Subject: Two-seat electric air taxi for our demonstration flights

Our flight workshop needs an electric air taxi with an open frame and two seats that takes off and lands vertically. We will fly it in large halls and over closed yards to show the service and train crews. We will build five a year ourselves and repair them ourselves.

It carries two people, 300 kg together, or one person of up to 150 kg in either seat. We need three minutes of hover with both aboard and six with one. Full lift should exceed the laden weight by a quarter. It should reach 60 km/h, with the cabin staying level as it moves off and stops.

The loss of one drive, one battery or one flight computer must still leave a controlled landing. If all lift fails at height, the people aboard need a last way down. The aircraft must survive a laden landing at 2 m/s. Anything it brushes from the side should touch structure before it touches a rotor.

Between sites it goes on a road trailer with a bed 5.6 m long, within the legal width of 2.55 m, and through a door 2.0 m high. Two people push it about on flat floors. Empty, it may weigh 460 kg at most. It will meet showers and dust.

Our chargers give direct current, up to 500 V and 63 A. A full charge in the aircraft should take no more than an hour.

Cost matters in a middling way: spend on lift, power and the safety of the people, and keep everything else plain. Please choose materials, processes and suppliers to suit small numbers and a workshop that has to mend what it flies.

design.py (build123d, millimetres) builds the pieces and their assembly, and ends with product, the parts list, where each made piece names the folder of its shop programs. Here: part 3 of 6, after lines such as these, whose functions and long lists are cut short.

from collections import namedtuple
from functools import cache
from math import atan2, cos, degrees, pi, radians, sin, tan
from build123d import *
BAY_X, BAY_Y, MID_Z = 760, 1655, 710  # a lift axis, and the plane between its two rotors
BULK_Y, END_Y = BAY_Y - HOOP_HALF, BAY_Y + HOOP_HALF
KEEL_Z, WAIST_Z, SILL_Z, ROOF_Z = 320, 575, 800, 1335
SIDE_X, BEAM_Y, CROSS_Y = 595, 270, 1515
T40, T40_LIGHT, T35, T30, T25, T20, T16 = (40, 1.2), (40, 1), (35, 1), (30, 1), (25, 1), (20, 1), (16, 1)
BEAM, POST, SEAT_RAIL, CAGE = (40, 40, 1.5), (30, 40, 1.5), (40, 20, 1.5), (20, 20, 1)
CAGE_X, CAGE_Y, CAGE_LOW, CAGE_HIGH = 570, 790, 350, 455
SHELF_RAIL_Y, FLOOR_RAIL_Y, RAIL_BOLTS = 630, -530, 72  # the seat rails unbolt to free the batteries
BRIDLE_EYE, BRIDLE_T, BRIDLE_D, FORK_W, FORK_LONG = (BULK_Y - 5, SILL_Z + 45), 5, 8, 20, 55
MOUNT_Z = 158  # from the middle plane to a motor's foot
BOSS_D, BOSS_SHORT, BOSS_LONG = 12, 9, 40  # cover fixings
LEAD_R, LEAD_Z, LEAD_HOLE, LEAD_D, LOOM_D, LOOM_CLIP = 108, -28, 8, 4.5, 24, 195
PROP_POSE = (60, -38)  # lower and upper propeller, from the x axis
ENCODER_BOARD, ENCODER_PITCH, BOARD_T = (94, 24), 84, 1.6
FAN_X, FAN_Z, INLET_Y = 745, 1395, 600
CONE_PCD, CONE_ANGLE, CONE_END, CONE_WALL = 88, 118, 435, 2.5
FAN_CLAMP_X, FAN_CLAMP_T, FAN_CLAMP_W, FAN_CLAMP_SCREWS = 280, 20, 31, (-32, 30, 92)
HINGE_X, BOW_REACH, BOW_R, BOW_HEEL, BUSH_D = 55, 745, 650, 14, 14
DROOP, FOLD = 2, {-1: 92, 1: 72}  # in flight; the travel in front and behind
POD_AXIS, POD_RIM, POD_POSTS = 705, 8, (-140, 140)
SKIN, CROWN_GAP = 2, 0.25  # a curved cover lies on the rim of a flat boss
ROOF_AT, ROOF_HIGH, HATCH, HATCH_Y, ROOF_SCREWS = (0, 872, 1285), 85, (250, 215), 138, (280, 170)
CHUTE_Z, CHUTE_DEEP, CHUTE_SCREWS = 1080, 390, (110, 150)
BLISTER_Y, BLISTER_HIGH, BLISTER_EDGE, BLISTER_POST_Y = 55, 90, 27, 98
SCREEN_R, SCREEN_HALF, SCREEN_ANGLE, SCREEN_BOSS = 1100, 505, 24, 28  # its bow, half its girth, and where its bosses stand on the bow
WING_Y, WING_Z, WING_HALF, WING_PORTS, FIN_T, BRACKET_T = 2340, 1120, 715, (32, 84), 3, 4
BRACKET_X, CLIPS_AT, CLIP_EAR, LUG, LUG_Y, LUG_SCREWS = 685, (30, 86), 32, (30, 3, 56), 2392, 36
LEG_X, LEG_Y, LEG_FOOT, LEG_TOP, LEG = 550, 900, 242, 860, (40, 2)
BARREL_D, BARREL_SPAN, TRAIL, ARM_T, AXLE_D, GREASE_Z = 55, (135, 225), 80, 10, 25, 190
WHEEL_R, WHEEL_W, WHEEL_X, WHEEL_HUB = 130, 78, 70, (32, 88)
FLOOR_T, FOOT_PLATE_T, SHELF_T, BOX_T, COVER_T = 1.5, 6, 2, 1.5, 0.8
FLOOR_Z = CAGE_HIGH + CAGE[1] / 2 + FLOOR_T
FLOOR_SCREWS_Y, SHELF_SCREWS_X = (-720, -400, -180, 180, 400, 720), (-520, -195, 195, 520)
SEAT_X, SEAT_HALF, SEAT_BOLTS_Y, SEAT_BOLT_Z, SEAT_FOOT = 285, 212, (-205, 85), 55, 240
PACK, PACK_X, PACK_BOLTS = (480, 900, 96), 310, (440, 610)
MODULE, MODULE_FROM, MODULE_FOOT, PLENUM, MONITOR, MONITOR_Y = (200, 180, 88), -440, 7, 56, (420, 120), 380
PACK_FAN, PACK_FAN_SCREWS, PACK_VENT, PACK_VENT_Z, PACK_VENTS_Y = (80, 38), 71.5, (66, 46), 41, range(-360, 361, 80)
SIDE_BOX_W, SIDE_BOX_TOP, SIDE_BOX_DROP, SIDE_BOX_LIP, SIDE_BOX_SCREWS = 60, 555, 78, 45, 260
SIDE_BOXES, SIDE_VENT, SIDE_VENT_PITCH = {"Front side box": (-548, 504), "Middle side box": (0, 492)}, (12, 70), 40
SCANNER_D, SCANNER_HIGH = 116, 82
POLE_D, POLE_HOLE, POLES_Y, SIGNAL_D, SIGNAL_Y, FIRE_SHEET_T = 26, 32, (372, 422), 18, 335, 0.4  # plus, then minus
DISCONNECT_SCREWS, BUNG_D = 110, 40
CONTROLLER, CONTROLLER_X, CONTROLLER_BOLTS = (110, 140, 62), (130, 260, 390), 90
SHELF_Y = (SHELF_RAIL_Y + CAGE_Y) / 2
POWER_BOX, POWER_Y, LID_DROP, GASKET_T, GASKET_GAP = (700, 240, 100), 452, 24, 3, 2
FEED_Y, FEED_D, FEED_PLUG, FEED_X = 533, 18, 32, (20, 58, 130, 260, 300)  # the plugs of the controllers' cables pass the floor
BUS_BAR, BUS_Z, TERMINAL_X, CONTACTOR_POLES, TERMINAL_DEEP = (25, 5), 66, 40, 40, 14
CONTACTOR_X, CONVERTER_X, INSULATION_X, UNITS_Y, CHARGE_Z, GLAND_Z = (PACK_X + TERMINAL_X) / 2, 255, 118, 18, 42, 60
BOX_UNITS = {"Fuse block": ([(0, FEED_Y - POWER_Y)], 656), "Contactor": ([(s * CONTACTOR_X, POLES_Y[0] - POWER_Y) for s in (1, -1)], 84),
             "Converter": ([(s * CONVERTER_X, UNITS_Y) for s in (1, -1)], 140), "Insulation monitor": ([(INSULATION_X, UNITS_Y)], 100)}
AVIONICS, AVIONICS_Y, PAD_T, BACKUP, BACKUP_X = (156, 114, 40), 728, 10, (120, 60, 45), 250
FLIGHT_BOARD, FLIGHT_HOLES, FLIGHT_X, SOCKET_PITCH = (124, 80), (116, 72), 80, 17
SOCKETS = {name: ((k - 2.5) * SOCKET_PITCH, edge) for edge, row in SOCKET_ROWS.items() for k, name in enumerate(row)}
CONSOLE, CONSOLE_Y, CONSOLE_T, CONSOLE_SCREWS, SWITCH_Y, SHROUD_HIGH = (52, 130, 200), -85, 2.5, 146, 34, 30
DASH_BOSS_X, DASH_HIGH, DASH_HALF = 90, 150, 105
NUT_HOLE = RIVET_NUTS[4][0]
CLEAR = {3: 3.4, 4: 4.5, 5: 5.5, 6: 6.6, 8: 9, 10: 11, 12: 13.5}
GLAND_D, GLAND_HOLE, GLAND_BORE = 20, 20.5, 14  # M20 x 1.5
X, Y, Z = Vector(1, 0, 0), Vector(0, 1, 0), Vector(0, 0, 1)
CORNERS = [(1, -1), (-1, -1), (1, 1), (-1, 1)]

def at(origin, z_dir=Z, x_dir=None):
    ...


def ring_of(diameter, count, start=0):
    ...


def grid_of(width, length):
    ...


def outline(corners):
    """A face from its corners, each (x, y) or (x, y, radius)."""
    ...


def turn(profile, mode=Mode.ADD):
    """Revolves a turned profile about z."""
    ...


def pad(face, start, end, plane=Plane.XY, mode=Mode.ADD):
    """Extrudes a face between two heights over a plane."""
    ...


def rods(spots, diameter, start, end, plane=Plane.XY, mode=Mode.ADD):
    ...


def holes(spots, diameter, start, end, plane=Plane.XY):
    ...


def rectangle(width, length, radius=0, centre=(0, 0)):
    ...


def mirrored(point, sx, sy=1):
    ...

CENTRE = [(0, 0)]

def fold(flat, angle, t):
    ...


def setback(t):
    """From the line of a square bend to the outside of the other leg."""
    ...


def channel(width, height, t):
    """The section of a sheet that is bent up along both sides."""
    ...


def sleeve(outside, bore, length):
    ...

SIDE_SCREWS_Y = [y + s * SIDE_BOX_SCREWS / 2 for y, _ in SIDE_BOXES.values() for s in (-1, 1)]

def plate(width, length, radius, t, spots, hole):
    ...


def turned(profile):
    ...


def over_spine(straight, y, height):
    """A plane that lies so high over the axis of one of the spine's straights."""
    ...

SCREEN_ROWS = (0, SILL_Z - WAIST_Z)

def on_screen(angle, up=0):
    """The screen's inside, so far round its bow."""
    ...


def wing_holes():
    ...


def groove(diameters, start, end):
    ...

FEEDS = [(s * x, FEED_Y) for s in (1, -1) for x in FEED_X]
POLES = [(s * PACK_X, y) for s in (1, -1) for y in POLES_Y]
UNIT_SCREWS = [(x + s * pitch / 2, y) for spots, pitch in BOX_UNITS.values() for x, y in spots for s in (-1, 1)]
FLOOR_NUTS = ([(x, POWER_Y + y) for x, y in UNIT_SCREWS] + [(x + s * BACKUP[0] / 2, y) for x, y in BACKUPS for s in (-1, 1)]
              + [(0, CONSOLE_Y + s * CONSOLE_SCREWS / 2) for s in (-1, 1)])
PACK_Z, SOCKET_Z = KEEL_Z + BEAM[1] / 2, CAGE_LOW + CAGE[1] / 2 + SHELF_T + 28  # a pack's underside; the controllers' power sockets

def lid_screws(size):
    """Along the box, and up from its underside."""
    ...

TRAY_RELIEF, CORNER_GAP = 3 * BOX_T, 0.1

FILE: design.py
# heights: of the side walls and the end walls; shut: the walls meet, and each corner is welded watertight; floor: holes in it; walls: openings by side, seen from outside
Tray = namedtuple("Tray", "width length heights shut floor walls")
PACK_POLES, PACK_FAN_HOLES = [(0, y) for y in POLES_Y], [(x, PACK[2] / 2 + z) for x, z in grid_of(PACK_FAN_SCREWS, PACK_FAN_SCREWS)]
DISCONNECT_HOLES = [(s * DISCONNECT_SCREWS / 2, MONITOR_Y) for s in (-1, 1)]
BATTERY_LID_HOLES = [(PACK_POLES, POLE_D + 4), ([(0, SIGNAL_Y)], SIGNAL_D + 2)]
GLANDS_X = [s * FLIGHT_X + SOCKETS["Converter"][0] for s in (1, -1)]


def circles(spots, diameter):
    return [Pos(spot) * Face(Wire.make_circle(diameter / 2)) for spot in spots]


def battery_tray():
    """A fan in the front wall blows between the two rows of sealed modules; the air passes round them and leaves by the sides."""
    side = circles(lid_screws(PACK), NUT_HOLE) + [rectangle(*PACK_VENT, 5, (y, PACK_VENT_Z)) for y in PACK_VENTS_Y]
    front = circles([(0, PACK[2] / 2)], PACK_FAN[0] - 6) + circles(PACK_FAN_HOLES, NUT_HOLE)
    floor = [(grid_of(*PACK_BOLTS), 8.7), ([(0, MONITOR_Y)], BUNG_D + 2), (DISCONNECT_HOLES, CLEAR[4])]
    return Tray(*PACK[:2], (PACK[2] - BOX_T, PACK[2]), False, floor, [(X, side), (-X, side), (-Y, front)])


def power_tray():
    side = circles(lid_screws(POWER_BOX), NUT_HOLE)
    inlet = circles([(0, CHARGE_Z)], BUNG_D + 2) + circles([(s * DISCONNECT_SCREWS / 2, CHARGE_Z) for s in (-1, 1)], NUT_HOLE)
    floor = [([(x, y - POWER_Y) for x, y in spots], diameter) for spots, diameter in ((FEEDS, FEED_PLUG + 2), (POLES, POLE_HOLE))] + [(UNIT_SCREWS, CLEAR[4])]
    return Tray(*POWER_BOX[:2], (POWER_BOX[2] - GASKET_GAP,) * 2, True, floor, [(X, side + inlet), (-X, side), (Y, circles([(-x, GLAND_Z) for x in GLANDS_X], GLAND_HOLE))])


def power_lid():
    """Drawn on its back."""
    side = circles([(y, 15) for y, _ in lid_screws(POWER_BOX)], CLEAR[4])
    return Tray(POWER_BOX[0] + 2 * BOX_T, POWER_BOX[1] + 2 * BOX_T + 1, (LID_DROP, LID_DROP), True, [], [(X, side), (-X, side)])


def tray(box):
    with BuildPart() as part:
        for way, across, along, height in ((X, box.width, box.length, box.heights[0]), (Y, box.length, box.width, box.heights[1])):
            pad(channel(across, height, BOX_T), TRAY_RELIEF - along / 2, along / 2 - TRAY_RELIEF, Plane((0, 0, 0), way, way.cross(Z)))
            for side in (way, -way) * box.shut:
                wall = rectangle(along - 2 * (BOX_T + CORNER_GAP), height - TRAY_RELIEF, centre=(0, (height + TRAY_RELIEF) / 2))
                pad(wall, across / 2 - BOX_T, across / 2, Plane((0, 0, 0), Z.cross(side), side))
        for spots, diameter in box.floor:
            holes(spots, diameter, 0, BOX_T)
        for side, openings in box.walls:
            outside = Plane(side * (box.width if side.X else box.length) / 2, Z.cross(side), side)
            add([Solid.extrude(outside * opening, side * -BOX_T) for opening in openings], mode=Mode.SUBTRACT)
    return part.part


def make_battery_tray():
    return tray(battery_tray())


def make_battery_lid():
    """Drawn on its back."""
    width, length, _ = PACK
    with BuildPart() as part:
        pad(channel(width + 2 * COVER_T, LID_DROP, COVER_T), -length / 2, length / 2, Plane.XZ)
        holes([(y, PACK[2] + COVER_T - z) for y, z in lid_screws(PACK)], CLEAR[4], -width, width, Plane.YZ)
        for spots, diameter in BATTERY_LID_HOLES:
            holes(spots, diameter, 0, COVER_T)
    return part.part


SIDE_BOX_HIGH, COVER_RELIEF = SIDE_BOX_TOP - CAGE_LOW + CAGE[1] / 2, 3 * COVER_T


def side_openings(length):
    """In a side box's outer wall, along it and down from its top: screw holes, and the slots that let out the packs' air."""
    rails, count = (SIDE_BOX_TOP - CAGE_HIGH, SIDE_BOX_TOP - CAGE_LOW), int(length / SIDE_VENT_PITCH) - 1
    slots = [rectangle(*SIDE_VENT, 4, ((k - (count - 1) / 2) * SIDE_VENT_PITCH, sum(rails) / 2)) for k in range(count)]
    return circles([(s * SIDE_BOX_SCREWS / 2, down) for s in (-1, 1) for down in rails], CLEAR[4]) + slots


def side_box(length):
    """Drawn on its back. It closes the battery bay up to the waist rail, and keeps what the packs vent away from the seats."""
    t, half = COVER_T, SIDE_BOX_W / 2
    with BuildPart() as part:
        pad(channel(SIDE_BOX_W, SIDE_BOX_LIP, t), COVER_RELIEF - length / 2, length / 2 - COVER_RELIEF, Plane.XZ)
        pad(channel(length, SIDE_BOX_DROP, t), COVER_RELIEF - half, half - COVER_RELIEF, Plane.YZ)
        pad(rectangle(t, length - 2 * COVER_RELIEF, centre=(half - t / 2, 0)), SIDE_BOX_LIP, SIDE_BOX_HIGH)
        for opening in side_openings(length):
            pad(opening, half - t, half, Plane.YZ, Mode.SUBTRACT)
    return part.part


def make_front_side_box():
    return side_box(SIDE_BOXES["Front side box"][1])


def make_middle_side_box():
    return side_box(SIDE_BOXES["Middle side box"][1])


def make_power_tray():
    return tray(power_tray())


def make_power_lid():
    return tray(power_lid())


def make_power_gasket():
    width, length, _ = POWER_BOX
    with BuildPart() as part:
        pad(rectangle(width, length, 1), 0, GASKET_T)
        pad(rectangle(width - 20, length - 20, 4), 0, GASKET_T, mode=Mode.SUBTRACT)
    return part.part


MODULE_X, MODULE_PLUGS = (MODULE[0] + PLENUM) / 2, (-70, 70)
POLE_TOP = FLOOR_Z + BUS_Z - PACK_Z - BOX_T


def make_battery_module():
    width, length, height = MODULE
    with BuildPart() as part:
        pad(rectangle(width, length - 6, 6), MODULE_FOOT, height)
        for off in MODULE_PLUGS:
            pad(rectangle(width, 16, centre=(0, off)), 0, MODULE_FOOT)
            pad(rectangle(24, length, centre=(off, 0)), height - 20, height)
    return part.part


def make_pack_monitor():
    """Its two insulated poles reach up through the floor into the distribution box."""
    start = MODULE_FROM + 4 * MODULE[1]
    with BuildPart() as part:
        pad(rectangle(*MONITOR, 6, (0, MONITOR_Y)), 0, MODULE[2])
        for x in (s * MODULE_X + off for s in (-1, 1) for off in MODULE_PLUGS):
            pad(rectangle(24, 50, centre=(x, start + 25)), MODULE[2] - 20, MODULE[2])
        rods(PACK_POLES, POLE_D, MODULE[2], POLE_TOP)
        rods([(0, SIGNAL_Y)], SIGNAL_D, MODULE[2], PACK[2] + 18)
        holes(PACK_POLES, 8, POLE_TOP - TERMINAL_DEEP, POLE_TOP)
        holes([(0, MONITOR_Y)], BUNG_D + 0.4, 0, 40)
        holes(DISCONNECT_HOLES, 4, 0, 8)
    return part.part


def make_fire_sheet():
    """Between the cells and the cabin: gas from a failed cell leaves by the tray's sides."""
    with BuildPart() as part:
        pad(rectangle(PACK[0] - 12, 4 * MODULE[1], 6, (0, MODULE_FROM + 2 * MODULE[1])), 0, FIRE_SHEET_T)
    return part.part


def make_pack_fan():
    """Its blades are left off"""
    side, deep = PACK_FAN
    with BuildPart() as part:
        pad(rectangle(side, side, 4), 0, deep)
        holes(CENTRE, side - 4, 0, deep)
        rods(CENTRE, 36, 0, deep)
        for angle in range(0, 180, 30):
            pad(Rot(0, 0, angle) * rectangle(side - 2, 3), deep - 3, deep)
        holes(grid_of(PACK_FAN_SCREWS, PACK_FAN_SCREWS), CLEAR[4], 0, deep)
    return part.part


def shelf_unit(width, length, height):
    pad(rectangle(width, length, 6), 0, height)
    holes(ring_of(CONTROLLER_BOLTS, 2, 90), 5, 0, 10)


def make_controller():
    width, length, height = CONTROLLER
    with BuildPart() as part:
        shelf_unit(width, length - 20, height - 16)
        with BuildSketch(Plane.XY.offset(height - 16)):
            with GridLocations(12, 0, 9, 1):
                Rectangle(3, length - 32)
        extrude(amount=16)
        rods([(0, 28)], 32, -length / 2, length / 2, Plane.XZ)
        pad(rectangle(80, 80, 4), height, height + 15)  # its fan blows down into the fins
        groove((32, 76), height + 5, height + 15)
    return part.part


def make_lidar():
    with BuildPart() as part:
        shelf_unit(64, 106, 30)
        rods([(0, -16), (0, 16)], 24, 30, 48)
    return part.part


def make_scanner():
    """Its dome hangs under the belly, from where it sees all round past the keel."""
    with BuildPart() as part:
        revolve(Plane.XZ * outline([(0, 0), (SCANNER_D / 2, 0), (SCANNER_D / 2, SCANNER_HIGH, SCANNER_D / 2 - 3), (0, SCANNER_HIGH)]), Axis.Z)
        holes(ring_of(CONTROLLER_BOLTS, 2, 90), 5, 0, 10)
    return part.part


def foot_flange(pitch, width):
    pad(rectangle(pitch + 14, width, 4), 0, 3)
    holes(ring_of(pitch, 2), CLEAR[4], 0, 3)


FUSE_HEAD, UNIT_TOP = (640, 62, 40), BUS_Z - BOX_T
FUSE_TERMINALS = [(s * TERMINAL_X, y - FEED_Y) for s in (1, -1) for y in POLES_Y]
BAR_PITCH = PACK_X - TERMINAL_X
LINK_PITCH = (BAR_PITCH - CONTACTOR_POLES) / 2


def make_fuse_block():
    """It stands on its own gasket. A wall parts its plus and minus terminals; the feeds' angled plugs are drawn as one with their sockets"""
    front = POLES_Y[0] - FEED_Y - 18
    with BuildPart() as part:
        foot_flange(BOX_UNITS["Fuse block"][1], FUSE_HEAD[1])
        pad(rectangle(*FUSE_HEAD[:2], 4), 3, FUSE_HEAD[2])
        pad(rectangle(2 * TERMINAL_X + 32, -front - 27, 4, (0, (front - 27) / 2)), 0, UNIT_TOP)
        pad(rectangle(2 * TERMINAL_X + 32, 4, centre=(0, sum(POLES_Y) / 2 - FEED_Y)), UNIT_TOP, UNIT_TOP + 20)
        rods([(x, 0) for x, _ in FEEDS], FEED_PLUG, SOCKET_Z - FEED_PLUG / 2 - FLOOR_Z - BOX_T, 0)
        holes(FUSE_TERMINALS, 8, UNIT_TOP - TERMINAL_DEEP, UNIT_TOP)
    return part.part


def copper_bar(pitch):
    width, t = BUS_BAR
    return plate(pitch + width, width, 3, t, ring_of(pitch, 2), CLEAR[8])


def make_bus_bar():
    """From a pack's minus pole to the fuse block."""
    return copper_bar(BAR_PITCH)


def make_bus_link():
    """From a pack's plus pole to its contactor, and from there to the fuse block."""
    return copper_bar(LINK_PITCH)


def make_contactor():
    with BuildPart() as part:
        foot_flange(BOX_UNITS["Contactor"][1], 40)
        turn([(0, 0), (66, 0), (66, UNIT_TOP, 2), (0, UNIT_TOP)])
        pad(rectangle(4, 50), UNIT_TOP, UNIT_TOP + 16)
        holes(ring_of(CONTACTOR_POLES, 2), 8, UNIT_TOP - TERMINAL_DEEP, UNIT_TOP)
    return part.part


def flanged_unit(pitch, width, height):
    with BuildPart() as part:
        foot_flange(pitch, width)
        pad(rectangle(pitch - 22, width, 4), 3, height)
    return part.part


def make_backup_battery():
    return flanged_unit(*BACKUP)


def make_converter():
    return flanged_unit(BOX_UNITS["Converter"][1], 54, 36)


def make_insulation_monitor():
    return flanged_unit(BOX_UNITS["Insulation monitor"][1], 50, 26)


def make_service_disconnect():
    with BuildPart() as part:
        foot_flange(DISCONNECT_SCREWS, 60)
        pad(rectangle(84, 56, 8), 3, 40)
        pad(rectangle(60, 14, 4, (0, 26)), -40, 40, Plane.XZ, Mode.SUBTRACT)
        rods(CENTRE, BUNG_D, -40, 0)
    return part.part


def make_charge_inlet():
    with BuildPart() as part:
        foot_flange(DISCONNECT_SCREWS, 60)
        turn([(0, -20), (BUNG_D, -20), (BUNG_D, 3), (50, 3), (50, 18), (56, 18), (56, 28, 3), (0, 28)])
    return part.part


AVIONICS_POSTS, FLIGHT_BOSSES = grid_of(AVIONICS[0] - 16, AVIONICS[1] - 16), grid_of(*FLIGHT_HOLES)
BOARD_Z, PORT_Z, CASE_WALL = 9, 14, 2.5
PORTS_X = [x for x, edge in SOCKETS.values() if edge > 0]


def make_avionics_case():
    """The cables are laid into its slots from above. The lid seats on the four posts and squeezes its gasket on the walls."""
    width, length, height = AVIONICS
    with BuildPart() as part:
        pad(rectangle(width, length, 6), 0, height - GASKET_GAP)
        pad(rectangle(width - 2 * CASE_WALL, length - 2 * CASE_WALL, 6), 3, height, mode=Mode.SUBTRACT)
        rods(AVIONICS_POSTS, 13, 3, height - GASKET_T)
        rods(AVIONICS_POSTS, 8, 3, height)
        rods(FLIGHT_BOSSES, 8, 3, BOARD_Z)
        holes(AVIONICS_POSTS, 2.3, height - 10, height)
        holes(FLIGHT_BOSSES, 2.3, 0, BOARD_Z)
        for x in PORTS_X:
            pad(rectangle(7, height, 3, (x, PORT_Z - 3.5 + height / 2)), -length, length, Plane.XZ, Mode.SUBTRACT)
    return part.part


def make_avionics_lid():
    return plate(*AVIONICS[:2], 6, 2, AVIONICS_POSTS, CLEAR[3])


def make_avionics_gasket():
    return plate(*AVIONICS[:2], 6, GASKET_T, AVIONICS_POSTS, 8)


def make_port_seal():
    """Lies inside a row of slots; each cable is pressed down a slit into its hole."""
    top = AVIONICS[2] - GASKET_T
    with BuildPart() as part:
        pad(rectangle(len(PORTS_X) * SOCKET_PITCH + 6, top - 3, 1, (0, (top + 3) / 2)), 0, GASKET_T)
        holes([(x, PORT_Z) for x in PORTS_X], LEAD_D, 0, GASKET_T)
        for x in PORTS_X:
            pad(rectangle(0.3, top, centre=(x, PORT_Z + top / 2)), 0, GASKET_T, mode=Mode.SUBTRACT)
    return part.part


def make_damping_pad():
    return plate(AVIONICS[0] - 10, AVIONICS[1] - 10, 6, PAD_T, CENTRE, 50)


def make_flight_board():
    return plate(*FLIGHT_BOARD, 3, BOARD_T, grid_of(*FLIGHT_HOLES), 3.2)


DASH_T, DASH_AFT, DISPLAY_Z = 3, 22, 85


def dash_flat():
    """The foot lies at negative x, the upright beyond the bend."""
    back = setback(DASH_T)
    with BuildSketch() as sketch:
        add(outline([(-36, -DASH_HALF, 6), (DASH_HIGH, -DASH_HALF, 15), (DASH_HIGH, DASH_HALF, 15), (-36, DASH_HALF, 6)]))
        for spots, diameter in (([(back - DASH_AFT, s * DASH_BOSS_X) for s in (-1, 1)], CLEAR[5]),
                                ([(DISPLAY_Z - back + u, v) for u, v in grid_of(75, 75)], CLEAR[4]),  # VESA 75
                                ([(DISPLAY_Z - back, 0)], 30)):
            with Locations(spots):
                Circle(diameter / 2, mode=Mode.SUBTRACT)
    return sketch.face()


def make_dash():
    return fold(dash_flat(), 90, DASH_T)


def make_display():
    with BuildPart() as part:
        pad(rectangle(170, 115, 8), 0, 20)
        pad(rectangle(152, 92, 1), 19, 20, mode=Mode.SUBTRACT)
        holes(grid_of(75, 75), 4, 0, 8)
    return part.part


def make_console():
    """Stands between the seats, in reach of both strapped-in occupants. A collar keeps elbows off the stop button"""
    width, length, height = CONSOLE
    with BuildPart() as part:
        pad(rectangle(30, CONSOLE_SCREWS + 14, 6), 0, 3)
        pad(rectangle(width, length, 20), 0, height)
        pad(rectangle(width - 2 * CONSOLE_T, length - 2 * CONSOLE_T, 20 - CONSOLE_T), 0, height - CONSOLE_T, mode=Mode.SUBTRACT)
        rods([(0, SWITCH_Y)], width - 1, height, height + SHROUD_HIGH)
        holes([(0, SWITCH_Y)], width - 1 - 2 * CONSOLE_T, height, height + SHROUD_HIGH)
        holes(ring_of(2 * SWITCH_Y, 2, 90), 22.5, height - CONSOLE_T, height)
        holes(ring_of(CONSOLE_SCREWS, 2, 90), CLEAR[4], 0, 3)
    return part.part


def make_stop_button():
    return turned([(0, -26), (22, -26), (22, 0), (30, 0), (30, 8), (18, 8), (18, 16), (40, 16), (40, 28, 5), (0, 28)])


def make_key_switch():
    with BuildPart() as part:
        turn([(0, -26), (22, -26), (22, 0), (30, 0), (30, 10, 2), (0, 10)])
        pad(rectangle(20, 26, 6, (0, 20)), -1.2, 1.2, Plane.YZ)
    return part.part


def make_switch_nut():
    return sleeve(29, 22, 6)


SEAT_T = 4


def seat_bracket_flat():
    back = setback(SEAT_T)
    half = [(-42, BEAM_Y + 18, 8), (22, BEAM_Y + 18, 8), (SEAT_BOLT_Z + 14, 225, 15)]
    with BuildSketch() as sketch:
        add(outline(half + [(x, -y, r) for x, y, r in reversed(half)]))
        with Locations([(back - (SEAT_FOOT - SEAT_HALF), s * BEAM_Y) for s in (-1, 1)] + [(SEAT_BOLT_Z - back, s * y) for s in (-1, 1) for y in SEAT_BOLTS_Y]):
            Circle(CLEAR[8] / 2, mode=Mode.SUBTRACT)
        with Locations([(38, y) for y in (-145, 0, 145)]):
            SlotOverall(80, 30, rotation=90, mode=Mode.SUBTRACT)
    return sketch.face()


def make_seat_bracket():
    return fold(seat_bracket_flat(), 90, SEAT_T)


# Seat sections from the knees to the head: y and z of the sitting face, lean, half width, depth of the bolsters
SEAT = [(-335, 104, 0, 190, 14), (-295, 118, 0, 215, 42), (-180, 100, 0, 225, 100), (-40, 68, 8, 222, 135), (80, 58, 22, 216, 150), (170, 97, 45, 214, 150), (230, 200, 62, 218, 125),
        (300, 360, 68, 225, 92), (358, 485, 68, 248, 108), (390, 555, 68, 212, 74), (412, 603, 68, 145, 36), (443, 670, 68, 126, 28), (456, 700, 68, 96, 14)]
STRAP_X, STRAP_W, STRAP_T, SHOULDER_SLOT, LAP_SLOT_Z = 62, 50, 2.5, (378, 528), 128

def make_seat():
    sections = []
    for y, z, lean, half, deep in SEAT:
        side = [(0.5 * half, 0.04 * deep), (0.76 * half, 0.4 * deep), (0.88 * half, 0.97 * deep), (half, 0.85 * deep - 6), (0.93 * half, 0.2 * deep - 22), (0.6 * half, -43)]
        plane = Plane((0, y, z), x_dir=X, z_dir=(0, -cos(radians(lean)), -sin(radians(lean))))
        rim = Edge.make_spline([plane.from_local_coords(p) for p in [(0, 0), *side, (0, -45)]], tangents=[X, -X], parameters=list(range(len(side) + 2)))
        sections.append(Face(Wire([rim, Edge.make_line(rim @ 1, rim @ 0)])))
    mounts = [(y, SEAT_BOLT_Z) for y in SEAT_BOLTS_Y]
    with BuildPart() as part:
        loft(sections)
        for y, z in mounts:
            pad(rectangle(50, 62 if y < 0 else 40, 12, (y, z + (13 if y < 0 else 0))), 150, SEAT_HALF, Plane.YZ)
        holes(mounts, 8, SEAT_HALF - 20, SEAT_HALF, Plane.YZ)
        pad(rectangle(76, 34, 14, (STRAP_X, SHOULDER_SLOT[1])), -500, -300, Plane.XZ, Mode.SUBTRACT)
        pad(rectangle(76, 34, 14, (SEAT_BOLTS_Y[1], LAP_SLOT_Z)), 0, 260, Plane.YZ, Mode.SUBTRACT)
        mirror(about=Plane.YZ)
    return part.part


def strap(points):
    with BuildSketch() as sketch:
        with BuildLine():
            FilletPolyline(points, radius=6)
            offset(amount=STRAP_T / 2)
        make_face()
    return sketch.face()


def make_harness():
    bar, lap_y, tab = (BULK_Y, SILL_Z - FLOOR_Z), SEAT_BOLTS_Y[1], SEAT_HALF + SEAT_T + STRAP_T / 2
    shoulder = strap([(lap_y, 84), (160, 112), (218, 205), (288, 365), (SHOULDER_SLOT[0] - 14, SHOULDER_SLOT[1]), (445, SHOULDER_SLOT[1]), (bar[0] - 19.5, bar[1] + 10)])
    lap = [(70, 84), (150, LAP_SLOT_Z), (226, LAP_SLOT_Z), (tab, 80), (tab, SEAT_BOLT_Z - 16)]
    with BuildPart() as part:
        pad(strap([(-x, z) for x, z in reversed(lap)] + lap), -lap_y - STRAP_W / 2, -lap_y + STRAP_W / 2, Plane.XZ)
        rods([(0, lap_y)], 64, 80, 98)
        for x in (-STRAP_X - STRAP_W / 2, STRAP_X - STRAP_W / 2):
            pad(shoulder, x, x + STRAP_W, Plane.YZ)
            rods([bar], T40[0] + 2 * STRAP_T, x, x + STRAP_W, Plane.YZ)
        holes([bar], T40[0], -200, 200, Plane.YZ)
        holes([(lap_y, SEAT_BOLT_Z)], CLEAR[8], -260, 260, Plane.YZ)
    return part.part


CHUTE_FACE = BULK_Y + T30[0] / 2 + 3 - ROOF_AT[1]


def make_parachute_catch():
    with BuildPart() as part:
        pad(rectangle(34, 12, 2, (0, HATCH_Y + HATCH[1] / 2 - 4)), ROOF_HIGH + 1, ROOF_HIGH + 14)
    return part.part


def make_parachute():
    """In the roof cover's coordinates: container, top flange, break-away lid and four mounting studs."""
    under, catch = ROOF_HIGH - SKIN, make_parachute_catch()
    studs = [(x, CHUTE_Z - ROOF_AT[2] + z) for x, z in grid_of(*CHUTE_SCREWS)]
    with BuildPart() as part:
        pad(rectangle(*HATCH, 55, (0, HATCH_Y)), -CHUTE_DEEP, ROOF_HIGH + 14)
        fillet(part.edges().group_by(Axis.Z)[-1] + part.edges().group_by(Axis.Z)[0], 12)
        add(catch, mode=Mode.SUBTRACT)
        pad(rectangle(ROOF_SCREWS[0] + 24, ROOF_SCREWS[1] + 24, 12, (0, HATCH_Y)), under - 8, under)
        holes([(x, HATCH_Y + y) for x, y in grid_of(*ROOF_SCREWS)], 5, under - 8, under)
        rods(studs, 24, -HATCH_Y, -CHUTE_FACE, Plane.XZ)
        holes(studs, 8, -CHUTE_FACE - 20, -CHUTE_FACE, Plane.XZ)
    return part.part


def make_parachute_handle():
    """A thick grip that slants down and aft, with a horn in front that stops the hand: y aft, z down."""
    grip = outline([(-14, 8, 7), (14, 8, 7), (14, 56, 30), (58, 128, 14), (26, 148, 14), (-28, 70, 8), (-78, 100, 12), (-96, 74, 12), (-52, 26, 20), (-14, 26, 7)])
    with BuildPart() as part:
        pad(grip, -16, 16, Plane.YZ)
        fillet(part.edges().filter_by(Plane.YZ), 6)
        turn([(0, -7), (5, -7), (5, 0), (14, 0), (14, 12), (0, 12)])
    return part.part


def make_satellite_antenna():
    return turned([(0, 0), (70, 0), (70, 22, 8), (0, 22)])


def make_link_antenna():
    return turned([(0, 0), (34, 0), (34, 8, 2), (20, 8), (20, BLISTER_HIGH, 3), (0, BLISTER_HIGH)])


LIGHT_HALF = FAN_CLAMP_X - FAN_CLAMP_T / 2


def light_lenses(mode):
    for x in (-195, -65, 65, 195):
        pad(rectangle(118, 28, 8, (x, 0)), -38, 38, Plane.XZ, mode)
    pad(rectangle(400, 10), -5, 5, mode=mode)


def make_light_bar():
    with BuildPart() as part:
        pad(rectangle(70, 44, 7), -LIGHT_HALF, LIGHT_HALF, Plane.YZ)
        light_lenses(Mode.SUBTRACT)
        for y, width in ((-20, 3), (0, 12), (20, 3)):
            pad(rectangle(width, 6, centre=(y, 22)), -LIGHT_HALF, LIGHT_HALF, Plane.YZ, Mode.SUBTRACT)
        for start in (-LIGHT_HALF, LIGHT_HALF - 12):
            holes(CENTRE, 6, start, start + 12, Plane.YZ)
    return part.part


def make_light_lens():
    with BuildPart() as part:
        light_lenses(Mode.ADD)
    return part.part


# ---------------------------------------------------------------- where each copy stands

def within(frames, *places):
    return [frame * place for frame in frames for place in places]


def spots_at(spots, z, way=Z):
    return [at((*spot, z), way, X) for spot in spots]


def along_x(*origins):
    return [at(origin, X, Y) for origin in origins]


def along_y(*origins):
    return [at(origin, Y, -X) for origin in origins]


MOTORS = [Pos(sx * BAY_X, sy * BAY_Y, MID_Z) * Rot(0, 0, 90 - 90 * sy) * Rot(0, 180 * upper, 0) * Pos(0, 0, -MOUNT_Z) for sx, sy in CORNERS for upper in (0, 1)]
ROTORS = [motor * Rot(0, 0, PROP_POSE[k % 2] * (-1) ** k) for k, motor in enumerate(MOTORS)]
SPINS = [sx * sy * (-1) ** upper for sx, sy in CORNERS for upper in (0, 1)]  # 1 is anticlockwise from above
FANS = [at((s * FAN_X, INLET_Y, FAN_Z), Y, X * -s) for s in (1, -1)]
BRIDLE_EYES = [at(mirrored((SIDE_X, *BRIDLE_EYE), sx, sy), Z, X * sx) for sx, sy in CORNERS]
LEGS = [Pos(sx * LEG_X, sy * LEG_Y, 0) for sx, sy in CORNERS]
WHEELS = within(LEGS, *(at((0, TRAIL, WHEEL_R), X * s, Y) for s in (1, -1)))
ARCHES = [at((sx * BAY_X, sy * BAY_Y, MID_Z), X * sx, Y * sx) for sx, sy in CORNERS]
GUARDS = [at((sx * (BAY_X + HINGE_X), sy * BAY_Y, MID_Z), Z * sx * sy, X * sx) * Rot(0, DROOP * sx * sy, 0) for sx, sy in CORNERS]
PODS = within(GUARDS, at((POD_AXIS, 0, 0), X, Y))
# Each hinge's plane, which way along it lies outside the bay, and its end of the aircraft; the hinge by the cabin comes first
HINGES = [(at((sx * (BAY_X + HINGE_X), sy * y, MID_Z), Y * -sx, X * sx), -sx * sy * e, sy) for sx, sy in CORNERS for e, y in ((-1, BULK_Y), (1, END_Y))]
PACKS = [Pos(s * PACK_X, 0, PACK_Z) for s in (1, -1)]
SHELVES = [Pos(0, s * SHELF_Y, CAGE_LOW + CAGE[1] / 2) for s in (-1, 1)]
CONTROLLERS = [SHELVES[sy > 0] * Pos(sx * CONTROLLER_X[2 - upper], 0, SHELF_T) for sx, sy in CORNERS for upper in (0, 1)] + [SHELVES[1] * Pos(s * CONTROLLER_X[0], 0, SHELF_T) for s in (1, -1)]
LIDARS = within(SHELVES[:1], *spots_at(ring_of(2 * CONTROLLER_X[0], 2), 0, -Z))
SEATS = [Pos(s * SEAT_X, 0, FLOOR_Z) for s in (1, -1)]
POWER, ROOF = Pos(0, POWER_Y, FLOOR_Z), Pos(ROOF_AT)
COMPUTERS = [Pos(s * FLIGHT_X, AVIONICS_Y, FLOOR_Z + PAD_T) for s in (1, -1)]
CHARGE_INLET = POWER * at((POWER_BOX[0] / 2, 0, CHARGE_Z), X, Y)
BOX_GLANDS, CONE_GLANDS = within([POWER], *along_y(*((x, POWER_BOX[1] / 2, GLAND_Z) for x in GLANDS_X))), within(FANS, Pos(0, 0, CONE_END))
PACK_FAN_FEET = [at((x, -PACK[1] / 2, z), -Y) for x, z in PACK_FAN_HOLES]
SWITCHES = [Pos(0, CONSOLE_Y + s * SWITCH_Y, FLOOR_Z + CONSOLE[2]) for s in (-1, 1)]
DASH_Z = SILL_Z + T40[0] / 2 + BOSS_SHORT
DASH_FACE = at((0, DASH_AFT - BULK_Y, DASH_Z), Y, -X)
ANTENNAS = over_spine(2, BLISTER_Y, T40[0] / 2).location
HANDLE = over_spine(2, 165, -T40[0] / 2).location * Rot(0, 180, 0)
SCREEN_WAY = Vector(0, WAIST_Z - SILL_Z, (T35[0] - T40[0]) / 2).normalized()
SCREEN = at(Vector(0, -BULK_Y, WAIST_Z) + SCREEN_WAY * (T35[0] / 2 - (SCREEN_R - SCREEN_BOSS) * cos(radians(SCREEN_ANGLE))), SCREEN_WAY, X)
SCREEN_SCREWS = [SCREEN * on_screen(s * SCREEN_ANGLE, up) * Rot(0, 0, 90 - 90 * s) for up in SCREEN_ROWS for s in (-1, 1)]
CAGE_OUT = CAGE_X + CAGE[0] / 2
SIDE_SCREWS = {f"{level} cage rail-{k}": [at((s * (CAGE_OUT + COVER_T), y, z), X * s) for y in SIDE_SCREWS_Y] for level, z in (("Upper", CAGE_HIGH), ("Lower", CAGE_LOW)) for k, s in ((1, 1), (2, -1))}
FIN_SCREWS = [at((s * (WING_HALF + FIN_T), WING_Y + y, WING_Z + 11), X * s) for s in (1, -1) for y in WING_PORTS]
LUG_FEET = spots_at([(x, WING_Y + y) for y, x in reversed(wing_holes())], WING_Z - LUG[1], -Z)


def on_hinges(spot, height, side=1):
    return [plane * at((*spot, out * side * height), Z * out * side, X) for plane, out, _ in HINGES]


def both_sides(planes):
    return [at(mirrored(p.origin, s), mirrored(p.z_dir, s), mirrored(p.x_dir, s) * s) for s in (1, -1) for p in planes]


def lid_screw_places(size, t=BOX_T):
    return [at((s * (size[0] / 2 + t), y, z), X * s) for s in (1, -1) for y, z in lid_screws(size)]


def under(screws, depth):
    return within(screws, at((0, 0, -depth), -Z))


# The M4 rivet nuts, by the copy that they are set in
PANEL_NUTS = {**{f"Upper cage rail-{k}": spots_at([(s * CAGE_X, y) for y in FLOOR_SCREWS_Y], FLOOR_Z - FLOOR_T, -Z) for k, s in ((1, 1), (2, -1))},
              **{f"Shelf rail-{k}": spots_at([(x, y) for x in SHELF_SCREWS_X], CAGE_LOW + CAGE[1] / 2, -Z) for k, y in enumerate((-SHELF_RAIL_Y, -CAGE_Y, SHELF_RAIL_Y, CAGE_Y), 1)},
              **{f"Battery tray-{k}": within([pack], *under(lid_screw_places(PACK), BOX_T), *under(PACK_FAN_FEET, 0)) for k, pack in enumerate(PACKS, 1)},
              "Floor-1": spots_at(FLOOR_NUTS, FLOOR_Z, -Z),
              "Power tray-1": under(within([POWER], *lid_screw_places(POWER_BOX)), BOX_T) + within([CHARGE_INLET], *spots_at(ring_of(DISCONNECT_SCREWS, 2), 0, -Z))}
PANEL_NUTS |= {rail: PANEL_NUTS.get(rail, []) + under(screws, COVER_T) for rail, screws in SIDE_SCREWS.items()}
